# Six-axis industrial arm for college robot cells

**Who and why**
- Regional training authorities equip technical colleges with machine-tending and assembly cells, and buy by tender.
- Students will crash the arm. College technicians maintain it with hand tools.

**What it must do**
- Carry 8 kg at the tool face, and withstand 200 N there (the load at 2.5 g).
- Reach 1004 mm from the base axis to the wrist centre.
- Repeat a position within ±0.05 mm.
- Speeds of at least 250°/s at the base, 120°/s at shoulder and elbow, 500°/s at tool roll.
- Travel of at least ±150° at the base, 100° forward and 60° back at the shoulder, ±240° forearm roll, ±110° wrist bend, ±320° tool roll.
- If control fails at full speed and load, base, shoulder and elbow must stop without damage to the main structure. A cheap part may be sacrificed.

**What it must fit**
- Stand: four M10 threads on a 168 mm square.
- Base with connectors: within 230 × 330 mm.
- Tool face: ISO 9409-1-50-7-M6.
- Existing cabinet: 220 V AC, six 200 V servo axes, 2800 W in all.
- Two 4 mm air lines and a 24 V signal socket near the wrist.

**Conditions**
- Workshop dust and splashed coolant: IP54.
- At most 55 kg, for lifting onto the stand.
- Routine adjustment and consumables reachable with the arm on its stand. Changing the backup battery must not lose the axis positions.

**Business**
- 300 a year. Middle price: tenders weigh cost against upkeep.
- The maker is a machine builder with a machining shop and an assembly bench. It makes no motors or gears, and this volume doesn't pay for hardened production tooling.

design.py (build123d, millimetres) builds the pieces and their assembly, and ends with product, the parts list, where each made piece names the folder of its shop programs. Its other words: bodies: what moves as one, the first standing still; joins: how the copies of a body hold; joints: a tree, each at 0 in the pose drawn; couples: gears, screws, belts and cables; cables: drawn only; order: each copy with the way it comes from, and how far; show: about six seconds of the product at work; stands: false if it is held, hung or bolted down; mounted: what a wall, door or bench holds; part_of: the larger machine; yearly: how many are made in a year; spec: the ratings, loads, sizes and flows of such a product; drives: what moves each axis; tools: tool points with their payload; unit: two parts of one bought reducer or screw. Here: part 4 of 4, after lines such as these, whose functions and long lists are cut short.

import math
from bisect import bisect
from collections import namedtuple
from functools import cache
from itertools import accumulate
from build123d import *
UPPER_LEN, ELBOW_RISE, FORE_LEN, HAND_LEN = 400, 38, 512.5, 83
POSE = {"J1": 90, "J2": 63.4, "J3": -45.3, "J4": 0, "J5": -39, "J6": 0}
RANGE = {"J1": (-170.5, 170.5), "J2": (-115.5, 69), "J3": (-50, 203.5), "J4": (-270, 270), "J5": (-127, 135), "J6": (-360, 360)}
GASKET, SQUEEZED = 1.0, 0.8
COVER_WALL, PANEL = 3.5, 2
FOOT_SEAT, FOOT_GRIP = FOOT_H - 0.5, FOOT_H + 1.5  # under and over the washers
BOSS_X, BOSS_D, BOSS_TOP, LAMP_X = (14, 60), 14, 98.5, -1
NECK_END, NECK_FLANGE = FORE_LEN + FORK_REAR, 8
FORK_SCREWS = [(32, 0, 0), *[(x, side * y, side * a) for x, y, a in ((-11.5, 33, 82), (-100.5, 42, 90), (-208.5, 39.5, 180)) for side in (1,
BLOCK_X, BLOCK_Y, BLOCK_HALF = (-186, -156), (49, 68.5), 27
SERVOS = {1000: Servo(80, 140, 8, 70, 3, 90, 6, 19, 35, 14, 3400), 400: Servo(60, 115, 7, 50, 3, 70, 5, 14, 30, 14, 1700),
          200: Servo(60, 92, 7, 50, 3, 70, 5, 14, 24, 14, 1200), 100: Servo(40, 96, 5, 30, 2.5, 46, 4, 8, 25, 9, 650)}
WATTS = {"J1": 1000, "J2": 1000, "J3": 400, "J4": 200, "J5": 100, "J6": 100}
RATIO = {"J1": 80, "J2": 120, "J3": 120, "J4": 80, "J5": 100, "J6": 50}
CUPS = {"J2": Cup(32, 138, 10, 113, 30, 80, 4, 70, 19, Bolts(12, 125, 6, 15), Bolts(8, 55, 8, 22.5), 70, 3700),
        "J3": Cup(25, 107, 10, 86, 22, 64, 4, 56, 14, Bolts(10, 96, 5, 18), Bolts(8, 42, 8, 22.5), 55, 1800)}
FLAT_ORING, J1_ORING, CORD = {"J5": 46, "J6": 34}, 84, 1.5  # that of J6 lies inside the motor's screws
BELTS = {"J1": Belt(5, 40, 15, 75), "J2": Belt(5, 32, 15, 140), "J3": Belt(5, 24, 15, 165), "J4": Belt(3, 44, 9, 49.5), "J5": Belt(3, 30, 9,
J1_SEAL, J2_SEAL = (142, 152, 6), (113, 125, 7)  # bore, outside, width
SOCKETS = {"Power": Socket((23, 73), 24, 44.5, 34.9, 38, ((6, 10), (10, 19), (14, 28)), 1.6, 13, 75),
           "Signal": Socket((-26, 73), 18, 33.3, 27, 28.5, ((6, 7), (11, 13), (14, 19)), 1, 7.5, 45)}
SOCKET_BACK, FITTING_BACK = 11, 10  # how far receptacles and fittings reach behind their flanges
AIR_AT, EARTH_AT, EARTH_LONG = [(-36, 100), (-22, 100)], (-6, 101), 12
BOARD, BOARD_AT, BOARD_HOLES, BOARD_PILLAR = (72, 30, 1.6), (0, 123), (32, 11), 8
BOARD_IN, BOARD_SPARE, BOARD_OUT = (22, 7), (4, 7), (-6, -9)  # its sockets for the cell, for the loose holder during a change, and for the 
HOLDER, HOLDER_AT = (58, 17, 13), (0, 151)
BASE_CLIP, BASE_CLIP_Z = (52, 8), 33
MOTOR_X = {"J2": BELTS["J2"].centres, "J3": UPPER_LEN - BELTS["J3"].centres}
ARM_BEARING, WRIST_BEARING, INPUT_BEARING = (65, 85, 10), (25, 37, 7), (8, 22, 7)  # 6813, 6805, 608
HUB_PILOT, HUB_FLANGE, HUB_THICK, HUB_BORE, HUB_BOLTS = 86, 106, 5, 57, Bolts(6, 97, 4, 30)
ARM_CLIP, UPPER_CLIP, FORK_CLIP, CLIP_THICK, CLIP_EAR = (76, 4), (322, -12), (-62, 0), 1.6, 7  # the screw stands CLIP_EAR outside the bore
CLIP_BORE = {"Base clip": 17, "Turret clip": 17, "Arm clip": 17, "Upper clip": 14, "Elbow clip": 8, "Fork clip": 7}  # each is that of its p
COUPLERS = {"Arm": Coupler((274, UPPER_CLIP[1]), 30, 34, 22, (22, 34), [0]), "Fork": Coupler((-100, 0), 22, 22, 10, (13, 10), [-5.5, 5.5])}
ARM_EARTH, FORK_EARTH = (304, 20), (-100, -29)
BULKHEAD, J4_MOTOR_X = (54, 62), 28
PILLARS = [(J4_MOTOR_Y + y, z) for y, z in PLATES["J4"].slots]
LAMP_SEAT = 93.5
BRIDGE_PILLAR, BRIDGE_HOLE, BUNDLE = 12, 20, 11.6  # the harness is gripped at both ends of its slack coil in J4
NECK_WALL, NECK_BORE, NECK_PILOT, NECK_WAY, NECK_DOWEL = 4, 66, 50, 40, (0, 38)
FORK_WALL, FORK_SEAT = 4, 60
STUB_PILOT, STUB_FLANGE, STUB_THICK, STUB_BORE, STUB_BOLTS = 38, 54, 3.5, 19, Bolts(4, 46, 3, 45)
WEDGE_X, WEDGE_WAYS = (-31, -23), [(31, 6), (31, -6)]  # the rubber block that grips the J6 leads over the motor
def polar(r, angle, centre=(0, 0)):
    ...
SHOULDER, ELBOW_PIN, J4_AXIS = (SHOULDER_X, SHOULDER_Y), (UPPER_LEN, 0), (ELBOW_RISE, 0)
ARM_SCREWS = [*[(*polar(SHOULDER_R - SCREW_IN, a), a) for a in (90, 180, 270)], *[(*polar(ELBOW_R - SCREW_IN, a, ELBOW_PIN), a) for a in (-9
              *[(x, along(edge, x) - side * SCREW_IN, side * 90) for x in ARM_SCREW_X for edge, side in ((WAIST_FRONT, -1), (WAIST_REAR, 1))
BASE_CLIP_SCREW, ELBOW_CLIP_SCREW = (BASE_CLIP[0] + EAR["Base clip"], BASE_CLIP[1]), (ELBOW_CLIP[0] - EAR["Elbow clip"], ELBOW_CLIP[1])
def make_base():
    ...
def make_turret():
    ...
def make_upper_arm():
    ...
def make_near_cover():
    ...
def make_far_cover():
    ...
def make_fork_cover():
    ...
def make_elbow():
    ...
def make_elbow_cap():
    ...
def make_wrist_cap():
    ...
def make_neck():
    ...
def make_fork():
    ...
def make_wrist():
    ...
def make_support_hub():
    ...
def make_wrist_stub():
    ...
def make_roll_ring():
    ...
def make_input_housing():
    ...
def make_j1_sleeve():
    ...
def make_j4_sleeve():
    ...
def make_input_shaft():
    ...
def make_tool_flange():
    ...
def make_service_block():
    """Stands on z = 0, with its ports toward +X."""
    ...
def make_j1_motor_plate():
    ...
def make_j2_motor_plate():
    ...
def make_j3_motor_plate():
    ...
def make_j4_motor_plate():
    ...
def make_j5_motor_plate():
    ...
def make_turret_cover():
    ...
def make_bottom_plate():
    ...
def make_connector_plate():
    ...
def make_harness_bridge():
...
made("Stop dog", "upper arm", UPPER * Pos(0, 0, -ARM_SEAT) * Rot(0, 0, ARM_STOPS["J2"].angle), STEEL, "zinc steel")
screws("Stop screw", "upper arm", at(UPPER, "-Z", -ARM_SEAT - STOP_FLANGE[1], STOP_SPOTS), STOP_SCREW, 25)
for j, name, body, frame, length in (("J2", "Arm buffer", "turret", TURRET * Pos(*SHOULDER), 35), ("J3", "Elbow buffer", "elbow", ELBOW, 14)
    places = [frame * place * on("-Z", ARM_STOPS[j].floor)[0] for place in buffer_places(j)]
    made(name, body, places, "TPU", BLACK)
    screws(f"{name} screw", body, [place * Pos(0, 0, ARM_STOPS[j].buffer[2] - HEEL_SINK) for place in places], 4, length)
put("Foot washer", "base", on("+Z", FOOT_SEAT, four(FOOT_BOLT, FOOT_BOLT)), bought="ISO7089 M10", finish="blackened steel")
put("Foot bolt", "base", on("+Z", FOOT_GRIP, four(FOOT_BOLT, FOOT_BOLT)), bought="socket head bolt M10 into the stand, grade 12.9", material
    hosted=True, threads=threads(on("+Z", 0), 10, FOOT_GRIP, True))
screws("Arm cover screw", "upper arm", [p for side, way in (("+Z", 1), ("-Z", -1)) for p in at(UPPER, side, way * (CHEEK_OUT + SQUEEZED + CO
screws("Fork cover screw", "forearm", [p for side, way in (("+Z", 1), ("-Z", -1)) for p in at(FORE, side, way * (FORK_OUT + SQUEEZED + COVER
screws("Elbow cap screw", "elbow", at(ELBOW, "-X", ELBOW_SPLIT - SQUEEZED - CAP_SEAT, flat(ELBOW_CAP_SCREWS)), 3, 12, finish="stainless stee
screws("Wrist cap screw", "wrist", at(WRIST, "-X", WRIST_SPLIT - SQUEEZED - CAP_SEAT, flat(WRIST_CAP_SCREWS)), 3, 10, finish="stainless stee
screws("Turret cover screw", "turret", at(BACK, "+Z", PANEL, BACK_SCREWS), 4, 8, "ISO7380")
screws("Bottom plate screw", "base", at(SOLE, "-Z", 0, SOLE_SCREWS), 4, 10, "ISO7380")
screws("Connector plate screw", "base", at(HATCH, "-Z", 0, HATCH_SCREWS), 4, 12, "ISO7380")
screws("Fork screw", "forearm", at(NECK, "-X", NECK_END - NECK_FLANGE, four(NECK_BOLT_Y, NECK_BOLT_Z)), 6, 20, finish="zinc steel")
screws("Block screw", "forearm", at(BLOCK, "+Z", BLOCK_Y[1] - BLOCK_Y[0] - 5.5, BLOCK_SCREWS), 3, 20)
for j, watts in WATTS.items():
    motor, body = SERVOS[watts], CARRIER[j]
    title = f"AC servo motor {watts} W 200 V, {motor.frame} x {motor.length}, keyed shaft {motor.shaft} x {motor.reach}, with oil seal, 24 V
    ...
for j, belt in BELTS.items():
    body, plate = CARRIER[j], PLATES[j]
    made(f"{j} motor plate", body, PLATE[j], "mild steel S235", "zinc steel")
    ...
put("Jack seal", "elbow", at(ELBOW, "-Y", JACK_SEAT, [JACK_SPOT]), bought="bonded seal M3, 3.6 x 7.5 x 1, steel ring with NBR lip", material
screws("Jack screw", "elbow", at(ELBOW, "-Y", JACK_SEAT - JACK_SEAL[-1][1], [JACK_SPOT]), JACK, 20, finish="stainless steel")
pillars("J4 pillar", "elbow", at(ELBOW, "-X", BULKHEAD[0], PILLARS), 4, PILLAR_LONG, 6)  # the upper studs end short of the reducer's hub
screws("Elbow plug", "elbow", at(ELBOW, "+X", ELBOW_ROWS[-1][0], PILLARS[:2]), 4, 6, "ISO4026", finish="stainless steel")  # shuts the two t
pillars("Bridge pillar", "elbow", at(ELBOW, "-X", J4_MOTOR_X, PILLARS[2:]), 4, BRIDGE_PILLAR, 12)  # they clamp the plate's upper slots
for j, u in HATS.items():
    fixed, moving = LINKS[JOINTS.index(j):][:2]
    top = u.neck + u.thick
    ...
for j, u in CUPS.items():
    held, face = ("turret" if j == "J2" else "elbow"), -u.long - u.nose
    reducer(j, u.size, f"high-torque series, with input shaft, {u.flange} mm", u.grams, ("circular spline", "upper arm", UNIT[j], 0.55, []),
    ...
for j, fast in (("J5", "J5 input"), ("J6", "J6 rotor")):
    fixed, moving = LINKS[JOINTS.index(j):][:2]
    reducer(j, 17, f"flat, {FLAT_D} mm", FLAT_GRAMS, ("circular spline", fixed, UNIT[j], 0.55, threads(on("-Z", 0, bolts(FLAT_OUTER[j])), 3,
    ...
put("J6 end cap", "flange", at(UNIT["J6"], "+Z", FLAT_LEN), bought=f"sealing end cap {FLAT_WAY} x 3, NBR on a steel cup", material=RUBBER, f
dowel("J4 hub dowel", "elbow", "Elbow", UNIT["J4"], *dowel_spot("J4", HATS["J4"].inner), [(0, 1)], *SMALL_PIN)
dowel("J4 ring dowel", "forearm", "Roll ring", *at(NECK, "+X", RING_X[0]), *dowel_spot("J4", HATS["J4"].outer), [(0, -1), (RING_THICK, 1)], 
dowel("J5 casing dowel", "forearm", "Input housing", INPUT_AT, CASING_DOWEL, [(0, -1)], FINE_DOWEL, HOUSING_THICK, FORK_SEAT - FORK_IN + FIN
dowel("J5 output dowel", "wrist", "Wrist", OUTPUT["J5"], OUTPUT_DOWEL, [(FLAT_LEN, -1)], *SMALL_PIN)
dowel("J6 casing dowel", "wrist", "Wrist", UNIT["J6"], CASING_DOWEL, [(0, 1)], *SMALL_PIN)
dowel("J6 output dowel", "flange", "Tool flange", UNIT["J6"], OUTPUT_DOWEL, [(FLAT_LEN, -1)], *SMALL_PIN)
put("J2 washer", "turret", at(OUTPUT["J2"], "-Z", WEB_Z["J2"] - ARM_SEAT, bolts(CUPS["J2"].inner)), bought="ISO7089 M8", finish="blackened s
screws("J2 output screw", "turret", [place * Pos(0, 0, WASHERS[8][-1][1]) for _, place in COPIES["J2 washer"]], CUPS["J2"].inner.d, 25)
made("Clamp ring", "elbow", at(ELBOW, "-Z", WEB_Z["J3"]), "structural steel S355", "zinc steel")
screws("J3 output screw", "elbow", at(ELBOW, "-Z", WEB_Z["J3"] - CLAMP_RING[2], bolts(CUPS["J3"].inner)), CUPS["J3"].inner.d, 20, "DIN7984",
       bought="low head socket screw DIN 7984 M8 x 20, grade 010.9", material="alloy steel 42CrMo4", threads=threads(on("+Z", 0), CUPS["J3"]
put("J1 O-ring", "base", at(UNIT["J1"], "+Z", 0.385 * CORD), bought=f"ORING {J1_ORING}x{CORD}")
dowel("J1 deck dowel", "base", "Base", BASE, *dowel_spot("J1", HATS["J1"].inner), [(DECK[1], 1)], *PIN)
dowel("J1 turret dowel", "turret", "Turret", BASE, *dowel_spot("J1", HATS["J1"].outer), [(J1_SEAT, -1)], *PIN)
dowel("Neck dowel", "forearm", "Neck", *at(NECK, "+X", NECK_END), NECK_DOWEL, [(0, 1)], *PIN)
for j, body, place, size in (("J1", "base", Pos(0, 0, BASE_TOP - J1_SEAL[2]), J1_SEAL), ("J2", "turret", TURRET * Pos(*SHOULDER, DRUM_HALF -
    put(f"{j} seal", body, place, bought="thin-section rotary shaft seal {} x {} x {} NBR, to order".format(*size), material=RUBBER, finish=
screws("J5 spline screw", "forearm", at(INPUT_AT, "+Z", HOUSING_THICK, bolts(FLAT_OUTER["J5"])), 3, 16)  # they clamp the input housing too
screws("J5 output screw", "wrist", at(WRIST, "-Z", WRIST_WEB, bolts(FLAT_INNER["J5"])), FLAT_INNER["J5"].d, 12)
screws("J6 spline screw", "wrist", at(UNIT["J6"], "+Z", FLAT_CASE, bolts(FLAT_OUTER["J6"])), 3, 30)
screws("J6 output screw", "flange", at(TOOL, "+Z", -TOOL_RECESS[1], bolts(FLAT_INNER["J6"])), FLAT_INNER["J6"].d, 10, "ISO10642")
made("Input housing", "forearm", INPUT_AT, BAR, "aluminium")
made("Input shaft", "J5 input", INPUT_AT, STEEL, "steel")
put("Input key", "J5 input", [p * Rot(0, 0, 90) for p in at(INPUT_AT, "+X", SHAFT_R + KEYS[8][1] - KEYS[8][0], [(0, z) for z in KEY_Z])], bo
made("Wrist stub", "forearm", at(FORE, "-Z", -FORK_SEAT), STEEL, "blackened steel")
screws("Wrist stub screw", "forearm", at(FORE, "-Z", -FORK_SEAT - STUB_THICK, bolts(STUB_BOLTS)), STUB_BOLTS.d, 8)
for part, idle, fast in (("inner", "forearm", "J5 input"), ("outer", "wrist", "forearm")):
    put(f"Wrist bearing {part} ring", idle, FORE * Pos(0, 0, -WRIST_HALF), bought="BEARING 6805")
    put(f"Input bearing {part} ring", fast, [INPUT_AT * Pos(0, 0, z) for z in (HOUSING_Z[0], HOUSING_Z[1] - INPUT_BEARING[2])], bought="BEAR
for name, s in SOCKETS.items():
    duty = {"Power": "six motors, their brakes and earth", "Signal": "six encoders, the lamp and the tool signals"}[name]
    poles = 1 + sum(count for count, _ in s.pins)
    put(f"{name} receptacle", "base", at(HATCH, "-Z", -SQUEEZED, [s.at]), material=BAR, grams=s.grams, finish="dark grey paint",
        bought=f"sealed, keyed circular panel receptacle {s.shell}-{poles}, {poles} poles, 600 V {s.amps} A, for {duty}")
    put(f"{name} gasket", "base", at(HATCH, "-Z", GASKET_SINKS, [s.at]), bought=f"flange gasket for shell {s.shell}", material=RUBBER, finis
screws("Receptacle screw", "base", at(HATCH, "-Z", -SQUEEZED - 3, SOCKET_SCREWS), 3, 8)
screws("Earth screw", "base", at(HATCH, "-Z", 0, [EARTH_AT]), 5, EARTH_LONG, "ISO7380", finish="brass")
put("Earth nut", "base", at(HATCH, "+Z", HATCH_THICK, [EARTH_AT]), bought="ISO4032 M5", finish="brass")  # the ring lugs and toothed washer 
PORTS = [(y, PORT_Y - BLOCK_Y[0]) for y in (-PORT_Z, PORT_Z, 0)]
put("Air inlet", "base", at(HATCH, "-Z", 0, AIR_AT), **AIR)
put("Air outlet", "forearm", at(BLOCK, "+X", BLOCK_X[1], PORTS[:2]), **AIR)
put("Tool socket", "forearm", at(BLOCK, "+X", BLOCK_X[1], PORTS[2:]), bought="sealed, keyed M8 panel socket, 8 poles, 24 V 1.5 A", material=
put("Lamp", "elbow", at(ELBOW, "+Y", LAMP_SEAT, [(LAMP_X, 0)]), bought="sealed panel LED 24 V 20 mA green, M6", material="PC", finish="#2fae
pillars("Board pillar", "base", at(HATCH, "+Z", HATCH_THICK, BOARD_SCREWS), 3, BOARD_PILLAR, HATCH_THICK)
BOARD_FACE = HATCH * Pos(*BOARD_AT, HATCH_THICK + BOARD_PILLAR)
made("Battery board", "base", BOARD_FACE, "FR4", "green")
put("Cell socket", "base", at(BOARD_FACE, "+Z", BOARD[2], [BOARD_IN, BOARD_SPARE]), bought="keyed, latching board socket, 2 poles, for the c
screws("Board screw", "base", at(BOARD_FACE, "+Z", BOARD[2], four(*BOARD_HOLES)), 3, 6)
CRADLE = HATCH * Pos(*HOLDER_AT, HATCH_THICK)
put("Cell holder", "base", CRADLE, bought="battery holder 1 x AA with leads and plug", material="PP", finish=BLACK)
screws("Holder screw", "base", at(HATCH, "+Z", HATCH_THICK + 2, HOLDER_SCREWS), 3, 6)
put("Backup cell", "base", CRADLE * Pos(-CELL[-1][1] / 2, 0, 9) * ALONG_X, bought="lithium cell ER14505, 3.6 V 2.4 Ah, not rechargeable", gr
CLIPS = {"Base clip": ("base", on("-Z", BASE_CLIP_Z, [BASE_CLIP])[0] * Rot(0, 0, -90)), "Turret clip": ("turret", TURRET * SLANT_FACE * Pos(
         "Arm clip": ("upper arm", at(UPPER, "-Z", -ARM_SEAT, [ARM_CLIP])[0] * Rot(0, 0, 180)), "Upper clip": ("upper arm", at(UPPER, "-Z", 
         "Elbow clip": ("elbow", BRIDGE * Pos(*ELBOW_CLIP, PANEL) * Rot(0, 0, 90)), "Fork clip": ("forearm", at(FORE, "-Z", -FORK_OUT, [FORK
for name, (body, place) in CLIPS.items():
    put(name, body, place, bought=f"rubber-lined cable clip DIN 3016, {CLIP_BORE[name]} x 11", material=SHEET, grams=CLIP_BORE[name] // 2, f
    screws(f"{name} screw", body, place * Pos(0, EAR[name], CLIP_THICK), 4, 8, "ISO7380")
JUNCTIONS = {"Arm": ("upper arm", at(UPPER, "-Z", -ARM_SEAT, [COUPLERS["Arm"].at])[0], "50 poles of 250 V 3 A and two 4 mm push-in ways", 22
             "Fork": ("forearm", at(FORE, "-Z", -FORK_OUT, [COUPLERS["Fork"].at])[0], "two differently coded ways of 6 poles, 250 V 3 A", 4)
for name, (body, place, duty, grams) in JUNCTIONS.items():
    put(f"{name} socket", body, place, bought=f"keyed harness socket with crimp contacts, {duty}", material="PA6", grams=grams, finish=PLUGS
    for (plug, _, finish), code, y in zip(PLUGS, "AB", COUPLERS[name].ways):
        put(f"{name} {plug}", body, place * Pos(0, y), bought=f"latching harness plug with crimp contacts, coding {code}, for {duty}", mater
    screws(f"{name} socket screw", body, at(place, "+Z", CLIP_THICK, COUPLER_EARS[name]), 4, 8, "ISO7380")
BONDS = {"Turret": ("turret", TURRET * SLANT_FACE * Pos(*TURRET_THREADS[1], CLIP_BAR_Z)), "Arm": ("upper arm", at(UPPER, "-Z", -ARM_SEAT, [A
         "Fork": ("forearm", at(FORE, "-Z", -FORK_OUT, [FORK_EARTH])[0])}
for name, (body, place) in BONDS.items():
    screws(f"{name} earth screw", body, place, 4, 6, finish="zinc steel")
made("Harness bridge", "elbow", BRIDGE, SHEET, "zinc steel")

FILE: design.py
put("Bridge nut", "elbow", at(BRIDGE, "-Z", 0, [ELBOW_CLIP_SCREW]), bought="CLINCH M4", finish="zinc steel")
screws("Bridge screw", "elbow", at(ELBOW, "-X", J4_MOTOR_X - BRIDGE_PILLAR - PANEL, PILLARS[2:]), 4, 8, "ISO7380")
SOFT = dict(material=RUBBER, finish="black rubber")
put("Bridge grommet", "elbow", BRIDGE, bought=f"split clamping grommet for a {BRIDGE_HOLE} hole in {PANEL} sheet, for a bundle of 11 to 12", **SOFT)
put("Neck grommet", "forearm", at(NECK, "+X", NECK_END - NECK_FLANGE), bought=f"split clamping bung for a {NECK_WAY} hole, for a bundle of 11 to 12", **SOFT)
put("Wrist grommet", "wrist", at(WRIST, "+X", WEDGE_X[0]), bought="self-adhesive split rubber cable block 24 x 16 x 8, two ways of 3.5", **SOFT)
put("Stub liner", "forearm", at(FORE, "-Z", -FORK_SEAT - STUB_THICK), bought="slit snap bush for a 19 hole, bore 17", material="PA6", finish="white plastic")

if __name__ == "__main__":
    assembly = Compound(children=[
        *fitted("Base", make_base()),  # Base
        *fitted("Turret", make_turret()),  # Turret
        *fitted("Upper arm", make_upper_arm()),  # Upper arm
        *fitted("Elbow", make_elbow()),  # Elbow
        *fitted("Roll ring", make_roll_ring()),  # Roll ring
        *fitted("Neck", make_neck()),  # Neck
        *fitted("Fork", make_fork()),  # Fork
        *fitted("Wrist", make_wrist()),  # Wrist
        *fitted("Tool flange", make_tool_flange()),  # Tool flange
        *fitted("Near cover", make_near_cover()),  # Near cover
        *fitted("Far cover", make_far_cover()),  # Far cover
        *fitted("Fork cover", make_fork_cover()),  # Fork cover
        *fitted("Elbow cap", make_elbow_cap()),  # Elbow cap
        *fitted("Wrist cap", make_wrist_cap()),  # Wrist cap
        *fitted("Turret cover", make_turret_cover()),  # Turret cover
        *fitted("Bottom plate", make_bottom_plate()),  # Bottom plate
        *fitted("Connector plate", make_connector_plate()),  # Connector plate
        *fitted("Service block", make_service_block()),  # Service block
        *fitted("Arm gasket", make_arm_gasket()),  # Arm gasket
        *fitted("Fork gasket", make_fork_gasket()),  # Fork gasket
        *fitted("Elbow gasket", make_elbow_gasket()),  # Elbow gasket
        *fitted("Wrist gasket", make_wrist_gasket()),  # Wrist gasket
        *fitted("Block gasket", make_block_gasket()),  # Block gasket
        *fitted("Turret gasket", make_turret_gasket()),  # Turret gasket
        *fitted("Bottom gasket", make_bottom_gasket()),  # Bottom gasket
        *fitted("Connector gasket", make_connector_gasket()),  # Connector gasket
        *fitted("Stop pad", make_stop_pad()),  # Stop pad
        *fitted("Stop finger", make_stop_finger()),  # Stop finger
        *fitted("Finger washer", make_round(WASHERS[10])),  # Finger washer
        *fitted("Finger screw"),  # Finger screw
        *fitted("Stop dog", make_stop_dog()),  # Stop dog
        *fitted("Stop screw"),  # Stop screw
        *fitted("Arm buffer", make_arm_buffer()),  # Arm buffer
        *fitted("Arm buffer screw"),  # Arm buffer screw
        *fitted("Elbow buffer", make_elbow_buffer()),  # Elbow buffer
        *fitted("Elbow buffer screw"),  # Elbow buffer screw
        *fitted("Foot washer", make_round(WASHERS[10])),  # Foot washer
        *fitted("Foot bolt", make_screw("ISO4762", 10, FOOT_GRIP)),  # Foot bolt
        *fitted("Arm cover screw"),  # Arm cover screw
        *fitted("Fork cover screw"),  # Fork cover screw
        *fitted("Elbow cap screw"),  # Elbow cap screw
        *fitted("Wrist cap screw"),  # Wrist cap screw
        *fitted("Turret cover screw"),  # Turret cover screw
        *fitted("Bottom plate screw"),  # Bottom plate screw
        *fitted("Connector plate screw"),  # Connector plate screw
        *fitted("Fork screw"),  # Fork screw
        *fitted("Block screw"),  # Block screw
        *fitted("J1 stator", make_stator(WATTS["J1"])),  # J1 stator
        *fitted("J1 rotor", make_rotor(WATTS["J1"])),  # J1 rotor
        *fitted("J1 brake", make_brake(WATTS["J1"])),  # J1 brake
        *fitted("J1 encoder", make_encoder(WATTS["J1"])),  # J1 encoder
        *fitted("J1 plug", make_plug(SERVOS[WATTS["J1"]].plug, 0)),  # J1 plug
        *fitted("J1 encoder plug", make_plug(SERVOS[WATTS["J1"]].plug, 1)),  # J1 encoder plug
        *fitted("J1 motor screw"),  # J1 motor screw
        *fitted("J2 stator", make_stator(WATTS["J2"])),  # J2 stator
        *fitted("J2 rotor", make_rotor(WATTS["J2"])),  # J2 rotor
        *fitted("J2 brake", make_brake(WATTS["J2"])),  # J2 brake
        *fitted("J2 encoder", make_encoder(WATTS["J2"])),  # J2 encoder
        *fitted("J2 plug", make_plug(SERVOS[WATTS["J2"]].plug, 0)),  # J2 plug
        *fitted("J2 encoder plug", make_plug(SERVOS[WATTS["J2"]].plug, 1)),  # J2 encoder plug
        *fitted("J2 motor screw"),  # J2 motor screw
        *fitted("J3 stator", make_stator(WATTS["J3"])),  # J3 stator
        *fitted("J3 rotor", make_rotor(WATTS["J3"])),  # J3 rotor
        *fitted("J3 brake", make_brake(WATTS["J3"])),  # J3 brake
        *fitted("J3 encoder", make_encoder(WATTS["J3"])),  # J3 encoder
        *fitted("J3 plug", make_plug(SERVOS[WATTS["J3"]].plug, 0)),  # J3 plug
        *fitted("J3 encoder plug", make_plug(SERVOS[WATTS["J3"]].plug, 1)),  # J3 encoder plug
        *fitted("J3 motor screw"),  # J3 motor screw
        *fitted("J4 stator", make_stator(WATTS["J4"])),  # J4 stator
        *fitted("J4 rotor", make_rotor(WATTS["J4"])),  # J4 rotor
        *fitted("J4 brake", make_brake(WATTS["J4"])),  # J4 brake
        *fitted("J4 encoder", make_encoder(WATTS["J4"])),  # J4 encoder
        *fitted("J4 plug", make_plug(SERVOS[WATTS["J4"]].plug, 0)),  # J4 plug
        *fitted("J4 encoder plug", make_plug(SERVOS[WATTS["J4"]].plug, 1)),  # J4 encoder plug
        *fitted("J4 motor screw"),  # J4 motor screw
        *fitted("J5 stator", make_stator(WATTS["J5"])),  # J5 stator
        *fitted("J5 rotor", make_rotor(WATTS["J5"])),  # J5 rotor
        *fitted("J5 brake", make_brake(WATTS["J5"])),  # J5 brake
        *fitted("J5 encoder", make_encoder(WATTS["J5"])),  # J5 encoder
        *fitted("J5 plug", make_plug(SERVOS[WATTS["J5"]].plug, 0)),  # J5 plug
        *fitted("J5 encoder plug", make_plug(SERVOS[WATTS["J5"]].plug, 1)),  # J5 encoder plug
        *fitted("J5 motor screw"),  # J5 motor screw
        *fitted("J6 stator", make_stator(WATTS["J6"])),  # J6 stator
        *fitted("J6 rotor", make_rotor(WATTS["J6"])),  # J6 rotor
        *fitted("J6 brake", make_brake(WATTS["J6"])),  # J6 brake
        *fitted("J6 encoder", make_encoder(WATTS["J6"])),  # J6 encoder
        *fitted("J6 plug", make_plug(SERVOS[WATTS["J6"]].plug, 0)),  # J6 plug
        *fitted("J6 encoder plug", make_plug(SERVOS[WATTS["J6"]].plug, 1)),  # J6 encoder plug
        *fitted("J6 motor screw"),  # J6 motor screw
        *fitted("J1 motor plate", make_j1_motor_plate()),  # J1 motor plate
        *fitted("J1 plate screw"),  # J1 plate screw
        *fitted("Nut bar", make_nut_bar()),  # Nut bar
        *fitted("Bonded seal", make_round(WASHERS[5])),  # Bonded seal
        *fitted("J1 motor pulley", make_pulley("J1", "motor")),  # J1 motor pulley
        *fitted("J1 motor set screw"),  # J1 motor set screw
        *fitted("J1 reducer pulley", make_pulley("J1", "reducer")),  # J1 reducer pulley
        *fitted("J1 reducer set screw"),  # J1 reducer set screw
        *fitted("J1 belt", make_belt("J1")),  # J1 belt
        *fitted("J2 motor plate", make_j2_motor_plate()),  # J2 motor plate
        *fitted("J2 plate screw"),  # J2 plate screw
        *fitted("J2 motor pulley", make_pulley("J2", "motor")),  # J2 motor pulley
        *fitted("J2 motor set screw"),  # J2 motor set screw
        *fitted("J2 reducer pulley", make_pulley("J2", "reducer")),  # J2 reducer pulley
        *fitted("J2 reducer set screw"),  # J2 reducer set screw
        *fitted("J2 belt", make_belt("J2")),  # J2 belt
        *fitted("J3 motor plate", make_j3_motor_plate()),  # J3 motor plate
        *fitted("J3 plate screw"),  # J3 plate screw
        *fitted("J3 motor pulley", make_pulley("J3", "motor")),  # J3 motor pulley
        *fitted("J3 motor set screw"),  # J3 motor set screw
        *fitted("J3 reducer pulley", make_pulley("J3", "reducer")),  # J3 reducer pulley
        *fitted("J3 reducer set screw"),  # J3 reducer set screw
        *fitted("J3 belt", make_belt("J3")),  # J3 belt
        *fitted("J4 motor plate", make_j4_motor_plate()),  # J4 motor plate
        *fitted("J4 plate screw"),  # J4 plate screw
        *fitted("J4 motor pulley", make_pulley("J4", "motor")),  # J4 motor pulley
        *fitted("J4 motor set screw"),  # J4 motor set screw
        *fitted("J4 reducer pulley", make_pulley("J4", "reducer")),  # J4 reducer pulley
        *fitted("J4 reducer set screw"),  # J4 reducer set screw
        *fitted("J4 belt", make_belt("J4")),  # J4 belt
        *fitted("J5 motor plate", make_j5_motor_plate()),  # J5 motor plate
        *fitted("J5 plate screw"),  # J5 plate screw
        *fitted("J5 motor pulley", make_pulley("J5", "motor")),  # J5 motor pulley
        *fitted("J5 motor set screw"),  # J5 motor set screw
        *fitted("J5 reducer pulley", make_pulley("J5", "reducer")),  # J5 reducer pulley
        *fitted("J5 reducer set screw"),  # J5 reducer set screw
        *fitted("J5 belt", make_belt("J5")),  # J5 belt
        *fitted("Jack seal", make_round(JACK_SEAL)),  # Jack seal
        *fitted("Jack screw"),  # Jack screw
        *fitted("J4 pillar"),  # J4 pillar
        *fitted("Elbow plug"),  # Elbow plug
        *fitted("Bridge pillar"),  # Bridge pillar
        *fitted("J1 circular spline", make_hat("J1", "hub")),  # J1 circular spline
        *fitted("J1 flexspline", make_hat("J1", "ring")),  # J1 flexspline
        *fitted("J1 wave generator", make_hat("J1", "input")),  # J1 wave generator

        *fitted("J1 spline screw"),  # J1 spline screw
        *fitted("J1 output screw"),  # J1 output screw
        *fitted("J1 sleeve", make_j1_sleeve()),  # J1 sleeve
        *fitted("J1 sleeve screw"),  # J1 sleeve screw
        *fitted("J4 circular spline", make_hat("J4", "hub")),  # J4 circular spline
        *fitted("J4 flexspline", make_hat("J4", "ring")),  # J4 flexspline
        *fitted("J4 wave generator", make_hat("J4", "input")),  # J4 wave generator
        *fitted("J4 spline screw"),  # J4 spline screw
        *fitted("J4 output screw"),  # J4 output screw
        *fitted("J4 sleeve", make_j4_sleeve()),  # J4 sleeve
        *fitted("J4 sleeve screw"),  # J4 sleeve screw
        *fitted("J2 circular spline", make_cup("J2", "casing")),  # J2 circular spline
        *fitted("J2 flexspline", make_cup("J2", "output")),  # J2 flexspline
        *fitted("J2 wave generator", make_cup("J2", "input")),  # J2 wave generator
        *fitted("J2 spline screw"),  # J2 spline screw
        *fitted("J2 output screw"),  # J2 output screw
        *fitted("J2 dowel"),  # J2 dowel
        *fitted("J2 O-ring", make_oring(CUPS["J2"].oring)),  # J2 O-ring
        *fitted("Support hub", make_support_hub()),  # Support hub
        *fitted("Support hub screw"),  # Support hub screw
        *fitted("Arm bearing inner ring", make_bearing(ARM_BEARING, "inner")),  # Arm bearing inner ring
        *fitted("Arm bearing outer ring", make_bearing(ARM_BEARING, "outer")),  # Arm bearing outer ring
        *fitted("J3 circular spline", make_cup("J3", "casing")),  # J3 circular spline
        *fitted("J3 flexspline", make_cup("J3", "output")),  # J3 flexspline
        *fitted("J3 wave generator", make_cup("J3", "input")),  # J3 wave generator
        *fitted("J3 spline screw"),  # J3 spline screw
        *fitted("J3 output screw"),  # J3 output screw
        *fitted("J3 dowel"),  # J3 dowel
        *fitted("J3 O-ring", make_oring(CUPS["J3"].oring)),  # J3 O-ring
        *fitted("J5 circular spline", make_flat("J5", "casing")),  # J5 circular spline
        *fitted("J5 flexspline", make_flat("J5", "output")),  # J5 flexspline
        *fitted("J5 wave generator", make_flat("J5", "input")),  # J5 wave generator
        *fitted("J5 O-ring", make_oring(FLAT_ORING["J5"])),  # J5 O-ring
        *fitted("J5 end washer", make_round(WASHERS[3])),  # J5 end washer
        *fitted("J5 end screw"),  # J5 end screw
        *fitted("J6 circular spline", make_flat("J6", "casing")),  # J6 circular spline
        *fitted("J6 flexspline", make_flat("J6", "output")),  # J6 flexspline
        *fitted("J6 wave generator", make_flat("J6", "input")),  # J6 wave generator
        *fitted("J6 O-ring", make_oring(FLAT_ORING["J6"])),  # J6 O-ring
        *fitted("J6 end washer", make_round(WASHERS[3])),  # J6 end washer
        *fitted("J6 end screw"),  # J6 end screw
        *fitted("J6 end cap", make_round(END_CAP)),  # J6 end cap
        *fitted("J2 washer", make_round(WASHERS[8])),  # J2 washer
        *fitted("Clamp ring", make_clamp_ring()),  # Clamp ring
        *fitted("J1 O-ring", make_oring(J1_ORING)),  # J1 O-ring
        *fitted("J1 deck dowel"),  # J1 deck dowel
        *fitted("J1 turret dowel"),  # J1 turret dowel
        *fitted("Neck dowel"),  # Neck dowel
        *fitted("J4 hub dowel"),  # J4 hub dowel
        *fitted("J4 ring dowel"),  # J4 ring dowel
        *fitted("J5 casing dowel"),  # J5 casing dowel
        *fitted("J5 output dowel"),  # J5 output dowel
        *fitted("J6 casing dowel"),  # J6 casing dowel
        *fitted("J6 output dowel"),  # J6 output dowel
        *fitted("J1 seal", make_seal(J1_SEAL)),  # J1 seal
        *fitted("J2 seal", make_seal(J2_SEAL)),  # J2 seal
        *fitted("J5 spline screw"),  # J5 spline screw
        *fitted("J5 output screw"),  # J5 output screw
        *fitted("J6 spline screw"),  # J6 spline screw
        *fitted("J6 output screw"),  # J6 output screw
        *fitted("Input housing", make_input_housing()),  # Input housing
        *fitted("Input shaft", make_input_shaft()),  # Input shaft
        *fitted("Input key", make_key()),  # Input key
        *fitted("Wrist stub", make_wrist_stub()),  # Wrist stub
        *fitted("Wrist stub screw"),  # Wrist stub screw
        *fitted("Wrist bearing inner ring", make_bearing(WRIST_BEARING, "inner")),  # Wrist bearing inner ring
        *fitted("Input bearing inner ring", make_bearing(INPUT_BEARING, "inner")),  # Input bearing inner ring
        *fitted("Wrist bearing outer ring", make_bearing(WRIST_BEARING, "outer")),  # Wrist bearing outer ring
        *fitted("Input bearing outer ring", make_bearing(INPUT_BEARING, "outer")),  # Input bearing outer ring
        *fitted("Power receptacle", make_receptacle("Power")),  # Power receptacle
        *fitted("Power gasket", make_receptacle_gasket("Power")),  # Power gasket
        *fitted("Signal receptacle", make_receptacle("Signal")),  # Signal receptacle
        *fitted("Signal gasket", make_receptacle_gasket("Signal")),  # Signal gasket
        *fitted("Receptacle screw"),  # Receptacle screw
        *fitted("Earth screw"),  # Earth screw
        *fitted("Earth nut", make_nut(5, 8, 4.7)),  # Earth nut
        *fitted("Air inlet", make_air_fitting()),  # Air inlet
        *fitted("Air outlet", make_air_fitting()),  # Air outlet
        *fitted("Tool socket", make_round(TOOL_SOCKET)),  # Tool socket
        *fitted("Lamp", make_round(LAMP)),  # Lamp
        *fitted("Board pillar"),  # Board pillar
        *fitted("Battery board", make_battery_board()),  # Battery board
        *fitted("Cell socket", make_cell_socket()),  # Cell socket
        *fitted("Board screw"),  # Board screw
        *fitted("Cell holder", make_cell_holder()),  # Cell holder
        *fitted("Holder screw"),  # Holder screw
        *fitted("Backup cell", make_round(CELL)),  # Backup cell
        *fitted("Base clip", make_clip(CLIP_BORE["Base clip"])),  # Base clip
        *fitted("Base clip screw"),  # Base clip screw
        *fitted("Turret clip", make_clip(CLIP_BORE["Turret clip"])),  # Turret clip
        *fitted("Turret clip screw"),  # Turret clip screw
        *fitted("Arm clip", make_clip(CLIP_BORE["Arm clip"])),  # Arm clip
        *fitted("Arm clip screw"),  # Arm clip screw
        *fitted("Upper clip", make_clip(CLIP_BORE["Upper clip"])),  # Upper clip
        *fitted("Upper clip screw"),  # Upper clip screw
        *fitted("Elbow clip", make_clip(CLIP_BORE["Elbow clip"])),  # Elbow clip
        *fitted("Elbow clip screw"),  # Elbow clip screw
        *fitted("Fork clip", make_clip(CLIP_BORE["Fork clip"])),  # Fork clip
        *fitted("Fork clip screw"),  # Fork clip screw
        *fitted("Arm socket", make_coupler_socket("Arm")),  # Arm socket
        *fitted("Arm plug", make_coupler_plug("Arm")),  # Arm plug
        *fitted("Arm socket screw"),  # Arm socket screw
        *fitted("Fork socket", make_coupler_socket("Fork")),  # Fork socket
        *fitted("Fork plug", make_coupler_plug("Fork")),  # Fork plug
        *fitted("Fork encoder plug", make_coupler_plug("Fork", 1)),  # Fork encoder plug
        *fitted("Fork socket screw"),  # Fork socket screw
        *fitted("Turret earth screw"),  # Turret earth screw
        *fitted("Arm earth screw"),  # Arm earth screw
        *fitted("Fork earth screw"),  # Fork earth screw
        *fitted("Harness bridge", make_harness_bridge()),  # Harness bridge
        *fitted("Bridge nut", make_round(CLINCH_NUT)),  # Bridge nut
        *fitted("Bridge screw"),  # Bridge screw
        *fitted("Bridge grommet", make_round(GROMMET)),  # Bridge grommet
        *fitted("Neck grommet", make_round(BUNG)),  # Neck grommet
        *fitted("Wrist grommet", make_cable_block()),  # Wrist grommet
        *fitted("Stub liner", make_liner()),  # Stub liner
    ])


# ================================================================ order of assembly
def names(*pieces):
    return [f"{piece}-{k + 1}" for piece in pieces for k in range(len(COPIES[piece]))]


def place_of(copy):
    piece, _, k = copy.rpartition("-")
    return COPIES[piece][int(k) - 1][1]


def way(frame, *direction):
    return [round(v, 5) for v in (frame * Pos(*direction)).position - frame.position]


def step(copies, direction, travel):
    return {"put": [copies] if isinstance(copies, str) else copies, "from": direction, "travel": travel}


def down(copy, travel=30, side=1):
    """Puts a copy on along its own axis."""
    return step(copy, way(place_of(copy), 0, 0, side), travel)


def drive_in(piece, part=slice(None)):
    """Turns in a set of screws."""
    copies = names(piece)[part]
    return step(copies, way(place_of(copies[0]), 0, 0, 1), SCREWS[piece][2] + 6 if piece in SCREWS else 20)


def led(copies, frame, *moves):
    """Brings copies in by several straight moves, listed from their place outward."""
    return {"put": copies, "path": [way(frame, *move) for move in moves]}


def group(name, *steps):
    return {"group": name, "steps": list(steps)}


def unit(j):
    return {"put": names(f"{j} circular spline", f"{j} flexspline", f"{j} wave generator")}


def servo(j):
    return names(f"{j} stator", f"{j} rotor", f"{j} brake", f"{j} encoder")


def pulley(j, end, side=1):
    return [down(f"{j} {end} pulley-1", 40, side), drive_in(f"{j} {end} set screw")]


def plugs(j):
    return step(names(f"{j} plug", f"{j} encoder plug"), way(MOTOR[j], 0, 0, -1), 6)


def belt_drive(j, travel, side=1):
    """The motor is built up on its plate and put in; the belt goes on slack, and the plate is drawn back and screwed down."""
    extras = {"J1": [step(names("Nut bar"), UNDER, travel), drive_in("Bonded seal")], "J4": [down("Jack seal-1", 10), drive_in("Jack screw")]}.get(j, [])
    return [group(f"{j} motor", {"put": servo(j)}, down(f"{j} motor plate-1", 45), drive_in(f"{j} motor screw"), *pulley(j, "motor"), *[plugs(j)] * (j != "J1")),
            step(f"@{j} motor", way(MOTOR[j], 0, 0, side), travel), {"put": [f"{j} belt-1"], "in_place": "wound"}, *extras, drive_in(f"{j} plate screw")]


def hollow_unit(j):
    return group(f"{j} reducer", unit(j), down(f"{j} sleeve-1", 100), drive_in(f"{j} sleeve screw"), *pulley(j, "reducer", -1))


def arm_joint(j, k):
    """The reducer goes in from the near side, the hub from the far side, with its bearing pressed on at the bench."""
    rings = [f"Arm bearing {part} ring-{k}" for part in ("inner", "outer")]
    return [group(f"{j} reducer", unit(j), *pulley(j, "reducer"), down(f"{j} O-ring-1", 15, -1)), step(f"@{j} reducer", NEAR, 70),
            drive_in(f"{j} spline screw"), drive_in("J2 washer") if j == "J2" else down("Clamp ring-1", 130), drive_in(f"{j} output screw"),
            group(f"{j} hub", {"put": [f"Support hub-{k}"]}, step(rings, NEAR, 15)), step(f"@{j} hub", FAR, 50),
            drive_in("Support hub screw", slice((k - 1) * HUB_BOLTS.count, k * HUB_BOLTS.count))]


def closing(gasket, cover, screw, direction, travel, part=slice(None)):
    return [step(gasket, direction, travel), step(cover, direction, travel), drive_in(screw, part)]


def clipped(name, travel=30):
    return [down(f"{name}-1", travel), drive_in(f"{name} screw")]


def coupler_plugs(name):
    return names(*[f"{name} {plug}" for plug, *_ in PLUGS[:len(COUPLERS[name].ways)]])


def coupled(name):
    return [down(f"{name} socket-1", 40), drive_in(f"{name} socket screw"), step(coupler_plugs(name), way(JUNCTIONS[name][1], 1, 0, 0), 8), drive_in(f"{name} earth screw")]


NEAR, FAR, TOP, UNDER = way(UPPER, 0, 0, 1), way(UPPER, 0, 0, -1), [0, 0, 1], [0, 0, -1]
FIRST, SECOND = (slice(len(ARM_SCREWS)), slice(len(FORK_SCREWS))), (slice(len(ARM_SCREWS), None), slice(len(FORK_SCREWS), None))
# All screws are set with medium threadlocker, which also seals the through threads; the bolted flanges of reducers, hubs, roll ring, neck and
# fork get liquid gasket. Neither this nor the threading of the harness has a step
ORDER = [
    {"put": ["Base-1"]}, down("J1 deck dowel-1"), down("J1 seal-1"),
    group("stop", {"put": ["Stop finger-1"]}, down("Stop pad-1"), down("Stop pad-2")), step("@stop", TOP, 30), drive_in("Finger washer"), drive_in("Finger screw"),
    hollow_unit("J1"),
    group("turret", {"put": ["Turret-1"]}, down("J1 turret dowel-1"), down("J2 dowel-1"), down("J2 seal-1"), step(names("Arm buffer"), FAR, 45), drive_in("Arm buffer screw"),
          step("@J1 reducer", UNDER, 60), drive_in("J1 output screw"), down("J1 O-ring-1", 50, -1)),
    step("@turret", TOP, 90), drive_in("J1 spline screw"), *belt_drive("J1", 200, -1),
    # The base harness is threaded up through J1; its upper end waits, coiled in the drum, to be drawn out through the J2 hub.
    *clipped("Turret clip", 60), drive_in("Turret earth screw"), *clipped("Base clip", 50),
    *closing("Turret gasket-1", "Turret cover-1", "Turret cover screw", way(BACK, 0, 0, 1), 40),
    step("Upper arm-1", way(TURRET, *polar(1, 125)), 220), *arm_joint("J2", 1), step("Stop dog-1", FAR, 65), drive_in("Stop screw"),
    group("elbow", {"put": ["Elbow-1"]}, down("J3 dowel-1"), down("J4 hub dowel-1"), step(names("Elbow buffer"), FAR, 20), drive_in("Elbow buffer screw")),
    step("@elbow", way(UPPER, 1, 0, 0), 170), *arm_joint("J3", 2),
    *belt_drive("J2", 170), *belt_drive("J3", 150), *clipped("Arm clip"),
    hollow_unit("J4"),
    group("neck", {"put": ["Neck-1"]}, down("Neck dowel-1"), group("roll ring", {"put": ["Roll ring-1"]}, down("J4 ring dowel-1", 20), down("J4 ring dowel-2", 20)),
          step("@roll ring", way(NECK, -1, 0, 0), 30), step("@J4 reducer", way(NECK, -1, 0, 0), 30), drive_in("J4 output screw"), down("Neck grommet-1")),
    step("@neck", way(NECK, 1, 0, 0), 80), led(names("J4 spline screw"), ELBOW, (-18, 0, 0), (0, 0, -3), (-110, 0, 0)),
    drive_in("J4 pillar"), drive_in("Elbow plug"), *belt_drive("J4", 120, -1), drive_in("Bridge pillar"),
    # The forearm harness is threaded from the neck through J4 and the J3 hub, and its contacts are then latched into the arm plug.
    group("bridge", {"put": ["Harness bridge-1"]}, down("Bridge nut-1", 10), down("Bridge grommet-1", 10, -1)), step("@bridge", way(BRIDGE, 0, 0, 1), 110), drive_in("Bridge screw"),
    down("Lamp-1"), *clipped("Elbow clip", 100), *coupled("Arm"), *clipped("Upper clip"),
    # The J6 tails wait, coiled in the wrist's barrel, to be drawn out through the stub.
    group("flange", {"put": ["Tool flange-1"]}, down("J6 output dowel-1", 15)),
    group("wrist", {"put": ["Wrist-1"]}, down("J5 output dowel-1"), down("J6 casing dowel-1"),
          step(names("J5 circular spline", "J5 flexspline"), NEAR, 40), drive_in("J5 output screw"), step("J5 O-ring-1", NEAR, 10),
          step(servo("J6"), way(WRIST, -1, 0, 0), 120), drive_in("J6 motor screw"), plugs("J6"), down("Wrist grommet-1", 35, -1),
          down("J6 O-ring-1"), {**unit("J6"), "from": way(WRIST, 1, 0, 0), "travel": 40}, drive_in("J6 spline screw"),
          down("J6 end washer-1"), drive_in("J6 end screw"), down("J6 end cap-1"), step("@flange", way(WRIST, 1, 0, 0), 30), drive_in("J6 output screw"),
          *closing("Wrist gasket-1", "Wrist cap-1", "Wrist cap screw", way(WRIST, -1, 0, 0), 40)),
    group("J5 input", {"put": ["Input housing-1"]}, down("J5 casing dowel-1", 15), step(["Input bearing inner ring-1", "Input bearing outer ring-1"], FAR, 15),
          step(["Input bearing inner ring-2", "Input bearing outer ring-2"], NEAR, 15), step("Input shaft-1", FAR, 45), drive_in("Input key"),
          down("J5 wave generator-1"), down("J5 end washer-1"), drive_in("J5 end screw")),
    group("stub", {"put": ["Wrist stub-1"]}, step(names("Wrist bearing inner ring", "Wrist bearing outer ring"), NEAR, 15)),
    group("service block", {"put": ["Service block-1"]}, drive_in("Air outlet"), drive_in("Tool socket")),
    group("fork", {"put": ["Fork-1"]}, step("@wrist", way(FORE, 1, 0, 0), 120), step("@J5 input", NEAR, 40), drive_in("J5 spline screw"),
          *pulley("J5", "reducer"), step("@stub", FAR, 30), drive_in("Wrist stub screw"), down("Stub liner-1"), *belt_drive("J5", 120),
          *closing("Block gasket-1", "@service block", "Block screw", way(FORE, 0, 1, 0), 20)),
    step("@fork", way(FORE, 1, 0, 0), 30), *[led(names("Fork screw")[half], NECK, (-24, 0, 0), (0, 0, 70 * side)) for half, side in ((slice(2), 1), (slice(2, 4), -1))],
    *coupled("Fork"), *clipped("Fork clip"),
    *closing("Fork gasket-1", "Fork cover-1", "Fork cover screw", NEAR, 40, FIRST[1]), *closing("Fork gasket-2", "Fork cover-2", "Fork cover screw", FAR, 40, SECOND[1]),
    *closing("Elbow gasket-1", "Elbow cap-1", "Elbow cap screw", way(ELBOW, -1, 0, 0), 60),
    *closing("Arm gasket-1", "Near cover-1", "Arm cover screw", NEAR, 50, FIRST[0]), *closing("Arm gasket-2", "Far cover-1", "Arm cover screw", FAR, 50, SECOND[0]),
    group("connector plate", {"put": ["Connector plate-1"]}, *closing(names("Power gasket", "Signal gasket"), names("Power receptacle", "Signal receptacle"), "Receptacle screw", [0, 1, 0], 20),
          drive_in("Air inlet"), drive_in("Earth screw"), drive_in("Earth nut"), drive_in("Board pillar"), group("battery board", {"put": ["Battery board-1"]}, drive_in("Cell socket")),
          step("@battery board", [0, -1, 0], 30), drive_in("Board screw"),
          down("Cell holder-1"), drive_in("Holder screw"), step("Backup cell-1", [0, -1, 0], 20)),
    # The connector plate is wired outside the base. Its service loops are laid in beside the J1 motor, whose plugs go on from below.
    *closing("Connector gasket-1", "@connector plate", "Connector plate screw", [0, 1, 0], 40), plugs("J1"),
    *closing("Bottom gasket-1", "Bottom plate-1", "Bottom plate screw", UNDER, 45),
    *[led([f"{piece}-{k}" for k in pair], BASE, (0, 0, 45), (60 * side, 0, 0)) for piece in ("Foot washer", "Foot bolt") for pair, side in (((1, 4), 1), ((2, 3), -1))],
]

# ================================================================ the harness
def via(body, frame, *points):
    return [(body, (frame * Pos(*point)).position) for point in points]


def clip_line(name, *steps, beside=(0, 0)):
    """Points along the axis of a cable clip."""
    return via(*CLIPS[name], *[(x, beside[0], CLIP_BORE[name] / 2 + 1.5 + beside[1]) for x in steps])


def at_coupler(name, y, *steps):
    """Points in line with a harness socket, as high as the clip that follows it."""
    body, place, *_ = JUNCTIONS[name]
    return via(body, place, *[(x, y, CLIP_BORE["Upper clip" if name == "Arm" else "Fork clip"] / 2 + 1.5) for x in steps])


def at_bond(name, angle, *radii):
    return via(*BONDS[name], *[(*polar(r, angle), 2) for r in radii])


def strand(trunk, slot):
    """The corners of one cable of a bundle: it keeps its slot (radius, angle) from the first stretch on."""
    ways = [(b - a).normalized() for (_, a), (_, b) in zip(trunk, trunk[1:])]
    off = Plane((0, 0, 0), z_dir=ways[0]).from_local_coords(polar(*slot))
    out = [(trunk[0][0], trunk[0][1] + off)]
    for (body, corner), a, b in zip(trunk[1:], ways, ways[1:] + ways[-1:]):
        mitre = (a + b).normalized()
        out.append((body, corner + off - a * (off.dot(mitre) / a.dot(mitre))))
        off -= mitre * (2 * off.dot(mitre))
    return out


def cable(d, finish, points):
    """A cable along points (body, place), bent at each corner to a little over three diameters."""
    r, ways = BEND * d, [(b - a).normalized() for (_, a), (_, b) in zip(points, points[1:])]
    line = [(*points[0], ways[0])]
    for (body, corner), a, b in zip(points[1:], ways, ways[1:]):
        half = math.radians(a.get_angle(b)) / 2
        middle = [(body, corner + (b - a).normalized() * (r / math.cos(half) - r), (a + b).normalized())] if half > 0.4 else []
        line += [(body, corner - a * (r * math.tan(half)), a), *middle, (body, corner + b * (r * math.tan(half)), b)] if half > 0.02 else [(body, corner, a)]
    line.append((*points[-1], ways[-1]))
    return {"d": d, "finish": finish, "through": [[body, [round(v, 2) for v in place], [round(v, 4) for v in heading]] for body, place, heading in line]}


def into_plug(j, k, run):
    motor = SERVOS[WATTS[j]]
    return via(CARRIER[j], MOTOR[j] * plug_places(motor)[k], *[(motor.plug / 2 + 1.2 + x, 0, PLUG_LONG - 4) for x in (run, 0)])


def from_hatch(spot, back, run, slot=(0, 0)):
    return via("base", HATCH, *[(*polar(*slot, spot), back + z) for z in (0, run)])


def from_socket(name, run, slot=(0, 0)):
    return from_hatch(SOCKETS[name].at, SOCKET_BACK - SQUEEZED, run, slot)


def into_block(k):
    (y, z), x = PORTS[k], BLOCK_X[1] - FITTING_BACK
    return via("forearm", FORE, (x - 13, 0, -y / 2)) + via("forearm", BLOCK, (x - 13, y, z), (x, y, z))

# Thin-wall ETFE cores in braided sleeves. The bundle twists in the sleeve of J1, the hubs of J2 and J3 and the stub of J5, with a clip or grommet at
# both ends of each twist, and is clamped untwisted at the middle of each range. For J4 it lies in the neck as a slack coil, which winds and unwinds.
# Service loops stand on both sides of the J1 motor: the connector plate comes 150 off the base with every lead on, for the cell and the J1 belt.
# The harness parts at the arm socket and the fork socket. A J4 belt is changed over the arm plug, a J1 belt over the connector plate
BEND, LOOP_Z, HEAD_R = 3.15, -93, HEADS["ISO4762"][4][0] / 2
COIL_X, COIL_R, COIL_STEPS = (108, 280), 22, 20  # eight steps to a turn
COIL = [(COIL_X[0] + (COIL_X[1] - COIL_X[0]) * k / COIL_STEPS, *polar(COIL_R * math.sin(math.pi * k / COIL_STEPS), 45 * k)) for k in range(COIL_STEPS + 1)]
SERVICE_LOOP = [(BASE_CLIP[0], y, z) for y, z in ((134, 23), (98, 23), (98, 106), (82, 124), (60, 124), (44, 106), (44, 23))]
IN_BASE = [*via("base", BASE, *SERVICE_LOOP), *clip_line("Base clip", -42), *via("base", BASE, (0, -40, 50), (0, 0, 110))]
LOWER_RUN = [*IN_BASE, *clip_line("Turret clip", -14.4, 34), *via("turret", TURRET, (*SHOULDER, -4)),
             *via("upper arm", UPPER, (0, 0, LOOP_Z), (44, 2, LOOP_Z)), *clip_line("Arm clip", 12, -20), *at_coupler("Arm", 0, -60, -COUPLERS["Arm"].long)]
UPPER_RUN = [*at_coupler("Arm", 0, COUPLERS["Arm"].plug[0]), *clip_line("Upper clip", 11.5), *via("upper arm", UPPER, (UPPER_LEN - 46, -7, LOOP_Z), (UPPER_LEN, 0, LOOP_Z)),
             *via("elbow", ELBOW, (-5, 15, -52))]
ROLL_RUN = [UPPER_RUN[-1], *via("elbow", ELBOW, (-4, ELBOW_RISE, 0)), *via("forearm", NECK, *COIL, (NECK_END + 8, 0, 0))]
IN_TURRET, IN_ARM = len(IN_BASE), len(LOWER_RUN) - 2  # how many corners of the lower run a cable follows that ends there
POWER, SIGNAL, EARTH, TUBE = "#e0761e plastic", "#3d8f4e plastic", "#b8c832 plastic", "#3a78d0 plastic"
# Each line's diameter, and its slot (radius, angle) in the lower, upper and roll run, which pack to 17, 14 and 11.6
LINES = {"J1 power": (5,), "J1 encoder": (4,), "J2 power": (5, (6, 71)), "J2 encoder": (4, (6.5, 258)), "J3 power": (4.5, (6.2, 219)), "J3 encoder": (4, (6, 295)),
         "J4 power": (4, (6.5, 113), (4.9, 162)), "J4 encoder": (4, (2.4, 246), (4.9, 291)),
         "J5 power": (3.5, (6.7, 328), (5.1, 78), (4, 52)), "J5 encoder": (3.5, (6.7, 146), (5.1, 118), (4, 104)),
         "J6 power": (3.5, (6.7, 29), (5.1, 207), (4, 309)), "J6 encoder": (3.5, (6.7, 358), (5.1, 247), (4, 0)),
         "air 1": (4, (3.1, 339), (4.9, 34), (3.8, 161)), "air 2": (4, (1.7, 97), (4.9, 346), (3.8, 251)), "tool": (4, (4, 174), (1.4, 109), (0.3, 26)),
         "lamp": (2.5, (3.8, 34), (2, 318)), "turret bond": (2.5, (7.2, 170)), "bond": (2.5, (7.2, 190), (2.1, 243), (4.5, 206))}
IN_ELBOW = {"J4 power": ((0, -2), (-12, 30, -34)), "J4 encoder": ((0, 2), (-14, 27, -30)), "lamp": ((-2.6, 0), (-9, 33, -37))}  # its place in the elbow clip, and where it leaves the bundle


def lower(line):
    return strand(LOWER_RUN, LINES[line][1])


def upper(line):
    _, _, slot, *roll = LINES[line]
    return strand(UPPER_RUN, slot) + (strand(ROLL_RUN, *roll)[1:] if roll else [])


def in_turret_clip(line, x):
    """A bond lead runs through the clip, and only then turns off to the earth screw."""
    body, place = CLIPS["Turret clip"]
    _, y, z = (place.inverse() * Pos(lower(line)[IN_TURRET][1])).position
    return via(body, place, (x, y, z))


def in_elbow_clip(line, past):
    beside, branch = IN_ELBOW[line]
    return via("elbow", ELBOW, branch) + clip_line("Elbow clip", 19, -past, beside=beside)


def parted(line, finish, start, end):
    """From the connector plate to the arm socket, and from the arm plug to its own end."""
    return [cable(LINES[line][0], finish, points) for points in (start + lower(line), upper(line) + end)]


def motor_leads(j, k):
    """k is 0 for motor and brake, 1 for the encoder."""
    line, finish, side = f"{j} {('power', 'encoder')[k]}", (POWER, SIGNAL)[k], 1 - 2 * k
    d, start = LINES[line][0], from_socket(("Power", "Signal")[k], 36 if j == "J1" else 14, (8, 60 * JOINTS.index(j)))
    if j == "J1":
        loop = [(3 * side - BASE_CLIP[0], y, z) for y, z in ((126, 112), (72, 112), (72, 42), (136 - 4 * side, 42))]
        return [cable(d, finish, start + via("base", BASE, *loop) + into_plug(j, k, 22 - 4 * side))]
    if j in CUPS:
        end = {"J2": via("upper arm", UPPER, (125, 1 + 4 * side, -76), (150, -14 * side, -78), (197, -14 * side, -84)) + into_plug(j, k, 17),
               "J3": via("upper arm", UPPER, (170, 12, -84 - 4 * side), (MOTOR_X["J3"] + 8.5 * side, 43, -74)) + into_plug(j, k, 15.5)}[j]
        return [cable(d, finish, start + lower(line)[:IN_ARM] + end)]
    if j == "J4":
        return parted(line, finish, start, in_elbow_clip(line, 21.5 + 2 * side) + into_plug(j, k, 40))
    if j == "J5":
        return parted(line, finish, start, into_plug(j, k, 12))
    c, y = COUPLERS["Fork"], side * d / 2
    tail = (at_coupler("Fork", c.ways[k], c.plug[0], c.plug[0] + 4) + at_coupler("Fork", -y, 28, 58) + via("forearm", FORE, (-28, y, -79), (0, y, -79))
            + via("wrist", WRIST, (y - 2, 2, -36), (y - 7, 24.5, -24), (-11, *WEDGE_WAYS[k]), (WEDGE_X[0] - 1, *WEDGE_WAYS[k])) + into_plug(j, k, 12.3))
    return [*parted(line, finish, start, via("forearm", FORE, (-178, y, -46)) + at_coupler("Fork", c.ways[k], -38, -c.long)), cable(d, finish, tail)]


CABLES = [
    *[lead for j in JOINTS for k in (0, 1) for lead in motor_leads(j, k)],
    *[tube for k in (0, 1) for tube in parted(f"air {k + 1}", TUBE, from_hatch(AIR_AT[k], FITTING_BACK, 16), into_block(k))],
    *parted("tool", "black rubber", from_socket("Signal", 14), into_block(2)),
    *parted("lamp", "black rubber", from_socket("Signal", 10, (4, 270)), in_elbow_clip("lamp", 15) + via("elbow", ELBOW, *[(LAMP_X, LAMP_SEAT - y, 0) for y in (18, 9)])),
    cable(2.5, EARTH, from_hatch(EARTH_AT, EARTH_LONG, 10) + from_socket("Power", 12)[::-1]),
    *[cable(LINES["bond"][0], EARTH, points) for points in (
        from_hatch(EARTH_AT, EARTH_LONG, 14) + lower("turret bond")[:IN_TURRET + 1] + in_turret_clip("turret bond", 18) + at_bond("Turret", 0, 18, HEAD_R),
        at_bond("Turret", 180, HEAD_R, 18) + in_turret_clip("bond", -18) + lower("bond")[IN_TURRET + 1:IN_ARM] + at_bond("Arm", 180, 60, HEAD_R),
        at_bond("Arm", 90, HEAD_R, ARM_EARTH[1] - UPPER_CLIP[1]) + upper("bond")[1:] + via("forearm", FORE, (-178, -8, -46), (-142, -20, -71)) + at_bond("Fork", 180, 18, HEAD_R))],
    cable(3, "grey rubber", via("base", BOARD_FACE, *[(*BOARD_OUT, z) for z in (BOARD[2] + 6, 24)]) + from_socket("Signal", 26, (4, 90))[::-1]),
    cable(2, "#c0281e plastic", via("base", CRADLE, (HOLDER[0] / 2, 0, 8), (HOLDER[0] / 2 + 9, 0, 8), (HOLDER[0] / 2 + 9, -8, 26)) + via("base", BOARD_FACE, *[(*BOARD_IN, z) for z in (18, BOARD[2] + 6)])),
]

# ================================================================ the product
AXES = {"J1": (BASE, (0, 0, 1)), "J2": (UPPER, (0, 0, 1)), "J3": (ELBOW, (0, 0, 1)), "J4": (NECK, (1, 0, 0)), "J5": (FORE, (0, 0, 1)), "J6": (WRIST, (1, 0, 0))}
HINGE_AT = {**{j: frame.position for j, (frame, _) in AXES.items()}, "J1": UNIT["J1"].position, "J4": UNIT["J4"].position, "J6": UNIT["J6"].position}
# The reducers' rated and start-stop torques in N m, and degrees a second. At 70% the motors give 178, 267, 107, 36, 22 and 11 N m rated, and three times that at peak.
# J2 stands at its rating with the arm level and loaded; its reducer allows 281 N m on average over a cycle.
RATING = {"J1": (118, 304, 297.5), "J2": (178, 459, 138.5), "J3": (87, 217, 166), "J4": (34, 74, 367.5), "J5": (16, 37, 187.5), "J6": (11, 23, 600)}
SPUN = [(f"{j} rotor", j, MOTOR[j]) for j in JOINTS] + [(f"{j} input", j, PULLEY[j]) for j in BELTS]
TURNS = {j: RATIO[j] * (1 if j == "J2" else -1) for j in JOINTS}

product = {
    "name": "Six-axis industrial arm, 8 kg, 1004 mm",
    "yearly": 300,
    "pieces": PIECES,
    "bodies": {body: [f"{piece}-{k + 1}" for piece, copies in COPIES.items() for k, (rides, _) in enumerate(copies) if rides == body] for body in LINKS + [s[0] for s in SPUN]},
    "joins": [*[[copy, "Stop finger-1", "glue"] for copy in names("Stop pad")], ["Bridge nut-1", "Harness bridge-1", "press"],
              *[[copy, "Battery board-1", "glue"] for copy in names("Cell socket")],  # soldered
              ["J1 seal-1", "Base-1", "press"], ["J2 seal-1", "Turret-1", "press"], ["J6 end cap-1", "J6 flexspline-1", "press"],
              # A plug is held by its own latch, and a seal by its oversize rubber rim
              *[[copy, f"{j} brake-1", "press"] for j in JOINTS for copy in plugs(j)["put"]],
              *[[copy, f"{name} socket-1", "press"] for name in COUPLERS for copy in coupler_plugs(name)],
              *[[f"Arm bearing inner ring-{k}", f"Support hub-{k}", "press"] for k in (1, 2)], ["Wrist bearing inner ring-1", "Wrist stub-1", "press"],
              *[[f"Input bearing outer ring-{k}", "Input housing-1", "press"] for k in (1, 2)], *[[f"Input bearing inner ring-{k}", "Input shaft-1", "glue"] for k in (1, 2)],
              *[[copy, "Input shaft-1", "press"] for copy in names("Input key")], ["Backup cell-1", "Cell holder-1", "snap"], ["Stub liner-1", "Wrist stub-1", "snap"],
              *[[copy, f"{piece}-1", "press"] for name, piece in SEATED.items() for copy in names(name)],
              ["Bridge grommet-1", "Harness bridge-1", "snap"], ["Neck grommet-1", "Neck-1", "press"], ["Wrist grommet-1", "J6 brake-1", "glue"]],
    "joints": [{"name": j, "type": "hinge", "on": LINKS[k], "moves": LINKS[k + 1], "at": list(HINGE_AT[j]), "axis": way(AXES[j][0], *AXES[j][1]),
                "range": [round(end - POSE[j], 1) for end in RANGE[j]]} for k, j in enumerate(JOINTS)]
              + [{"name": name, "type": "hinge", "on": CARRIER[j], "moves": name, "at": list(frame.position), "axis": way(frame, 0, 0, 1)} for name, j, frame in SPUN],
    "couples": [{"follows": f"{j} input" if j in BELTS else f"{j} rotor", "drive": j, "ratio": TURNS[j], "between": [f"{j} wave generator-1", f"{j} flexspline-1"], "unit": True} for j in JOINTS]
               + [{"follows": f"{j} rotor", "drive": f"{j} input", "between": [f"{j} motor pulley-1", f"{j} reducer pulley-1"], "belt": f"{j} belt-1"} for j in BELTS],
    "drives": [{"joint": j, "by": [f"{j} stator-1", f"{j} rotor-1"], "rated": rated, "peak": peak, "speed": speed, "brake": True} for j, (rated, peak, speed) in RATING.items()],
    "tools": [{"on": "Tool flange-1", "at": list(TOOL.position), "payload_kg": 8}],
    # Supply: a cabinet of its own on 220 V AC behind a 16 A breaker, with six servo drives on a 310 V DC link, fused 24 V DC 5 A, and 5 V DC 0.3 A from each drive.
    # Motors: drives 1 to 6, through the power receptacle (13 A a pole) and the orange cables. Rated, and as limited to the reducers' peak: J1 and J2 5.7 and 10 A
    #   on 0.75 mm2, J3 2.6 and 5.5 A on 0.5 mm2, J4 1.5 and 3.2 A on 0.3 mm2, J5 and J6 1.1 and 2.3 A on 0.2 mm2.
    # Brakes: 24 V, 0.45 A (J1, J2) and 0.3 A (J3 to J6), from each drive's brake output, on two cores of the same cable.
    # Encoders: 5 V 0.1 A and RS-485 from each drive's encoder input, through the signal receptacle and the green cables.
    # Backup: 3.6 V, 0.3 mA, from the cell through the battery board. Each of its two cell sockets has its own diode and fuse, and the second
    #   takes a loose holder's cell while the fixed one is changed; spliced behind the signal receptacle to two cores of each green cable.
    # Lamp: 24 V 20 mA, from the cabinet's servo-on output. Tool: 24 V 1.5 A and four signals, from its I/O to the tool socket.
    # Earth: from the power receptacle to the earth screw, and on by 1.5 mm2 bond leads to the earth screws of turret, upper arm and fork (0.03 ohm).
    #   Each motor cable has an earth core of 0.75 mm2 as well, which bonds elbow and wrist; each cover is earthed by its screws, all on unpainted
    #   seats; the tool flange holds nothing live.
    # The lines of J4, J5, J6, lamp and tool pass through the arm socket (3 A a pole, 9 A for a start), and those of J6 through the fork socket too.
    # Air: two tubes 4 x 2.5 for 6 bar, from the inlets through the arm socket's push-in ways to the service block; the valves are the cell's.
    # Stop: the two-channel buttons on cabinet and pendant open the main contactor and the drives' safe torque off, and the brakes fall in.
    "cables": CABLES,
    "order": ORDER,
    "show": [{"move": {"J2": -70, "J3": 50, "J5": -30}, "seconds": 1.2}, {"move": {"J1": -70, "J2": -105, "J3": 55, "J5": -20, "J6": 90}, "seconds": 1.1},
             {"move": {"J1": -110, "J2": -60, "J3": 60, "J4": 90, "J5": 90, "J6": -120}, "seconds": 1.1},
             {"move": {"J1": -180, "J2": -100, "J3": 50, "J4": 0, "J5": -20, "J6": 270}, "seconds": 1.2},
             {"move": dict.fromkeys(JOINTS, 0), "seconds": 1.6}],
    "stands": False, "mounted": ["Base-1"], "part_of": "robot cell, on whose stand it is bolted",
    "spec": {"grams": 50000, "volts": 220, "watts": 2800, "ip": 54, "mates": [["Tool flange-1", "PCD 50"], ["Base-1", "holes 168"]],
             "loads": [{"on": "Tool flange-1", "newtons": 200, "way": UNDER, "at": list(TOOL.position)},  # the payload at 2.5 g
                       *[{"joint": j, "newton_metres": peak} for j, (_, peak, _) in RATING.items()]]},
}
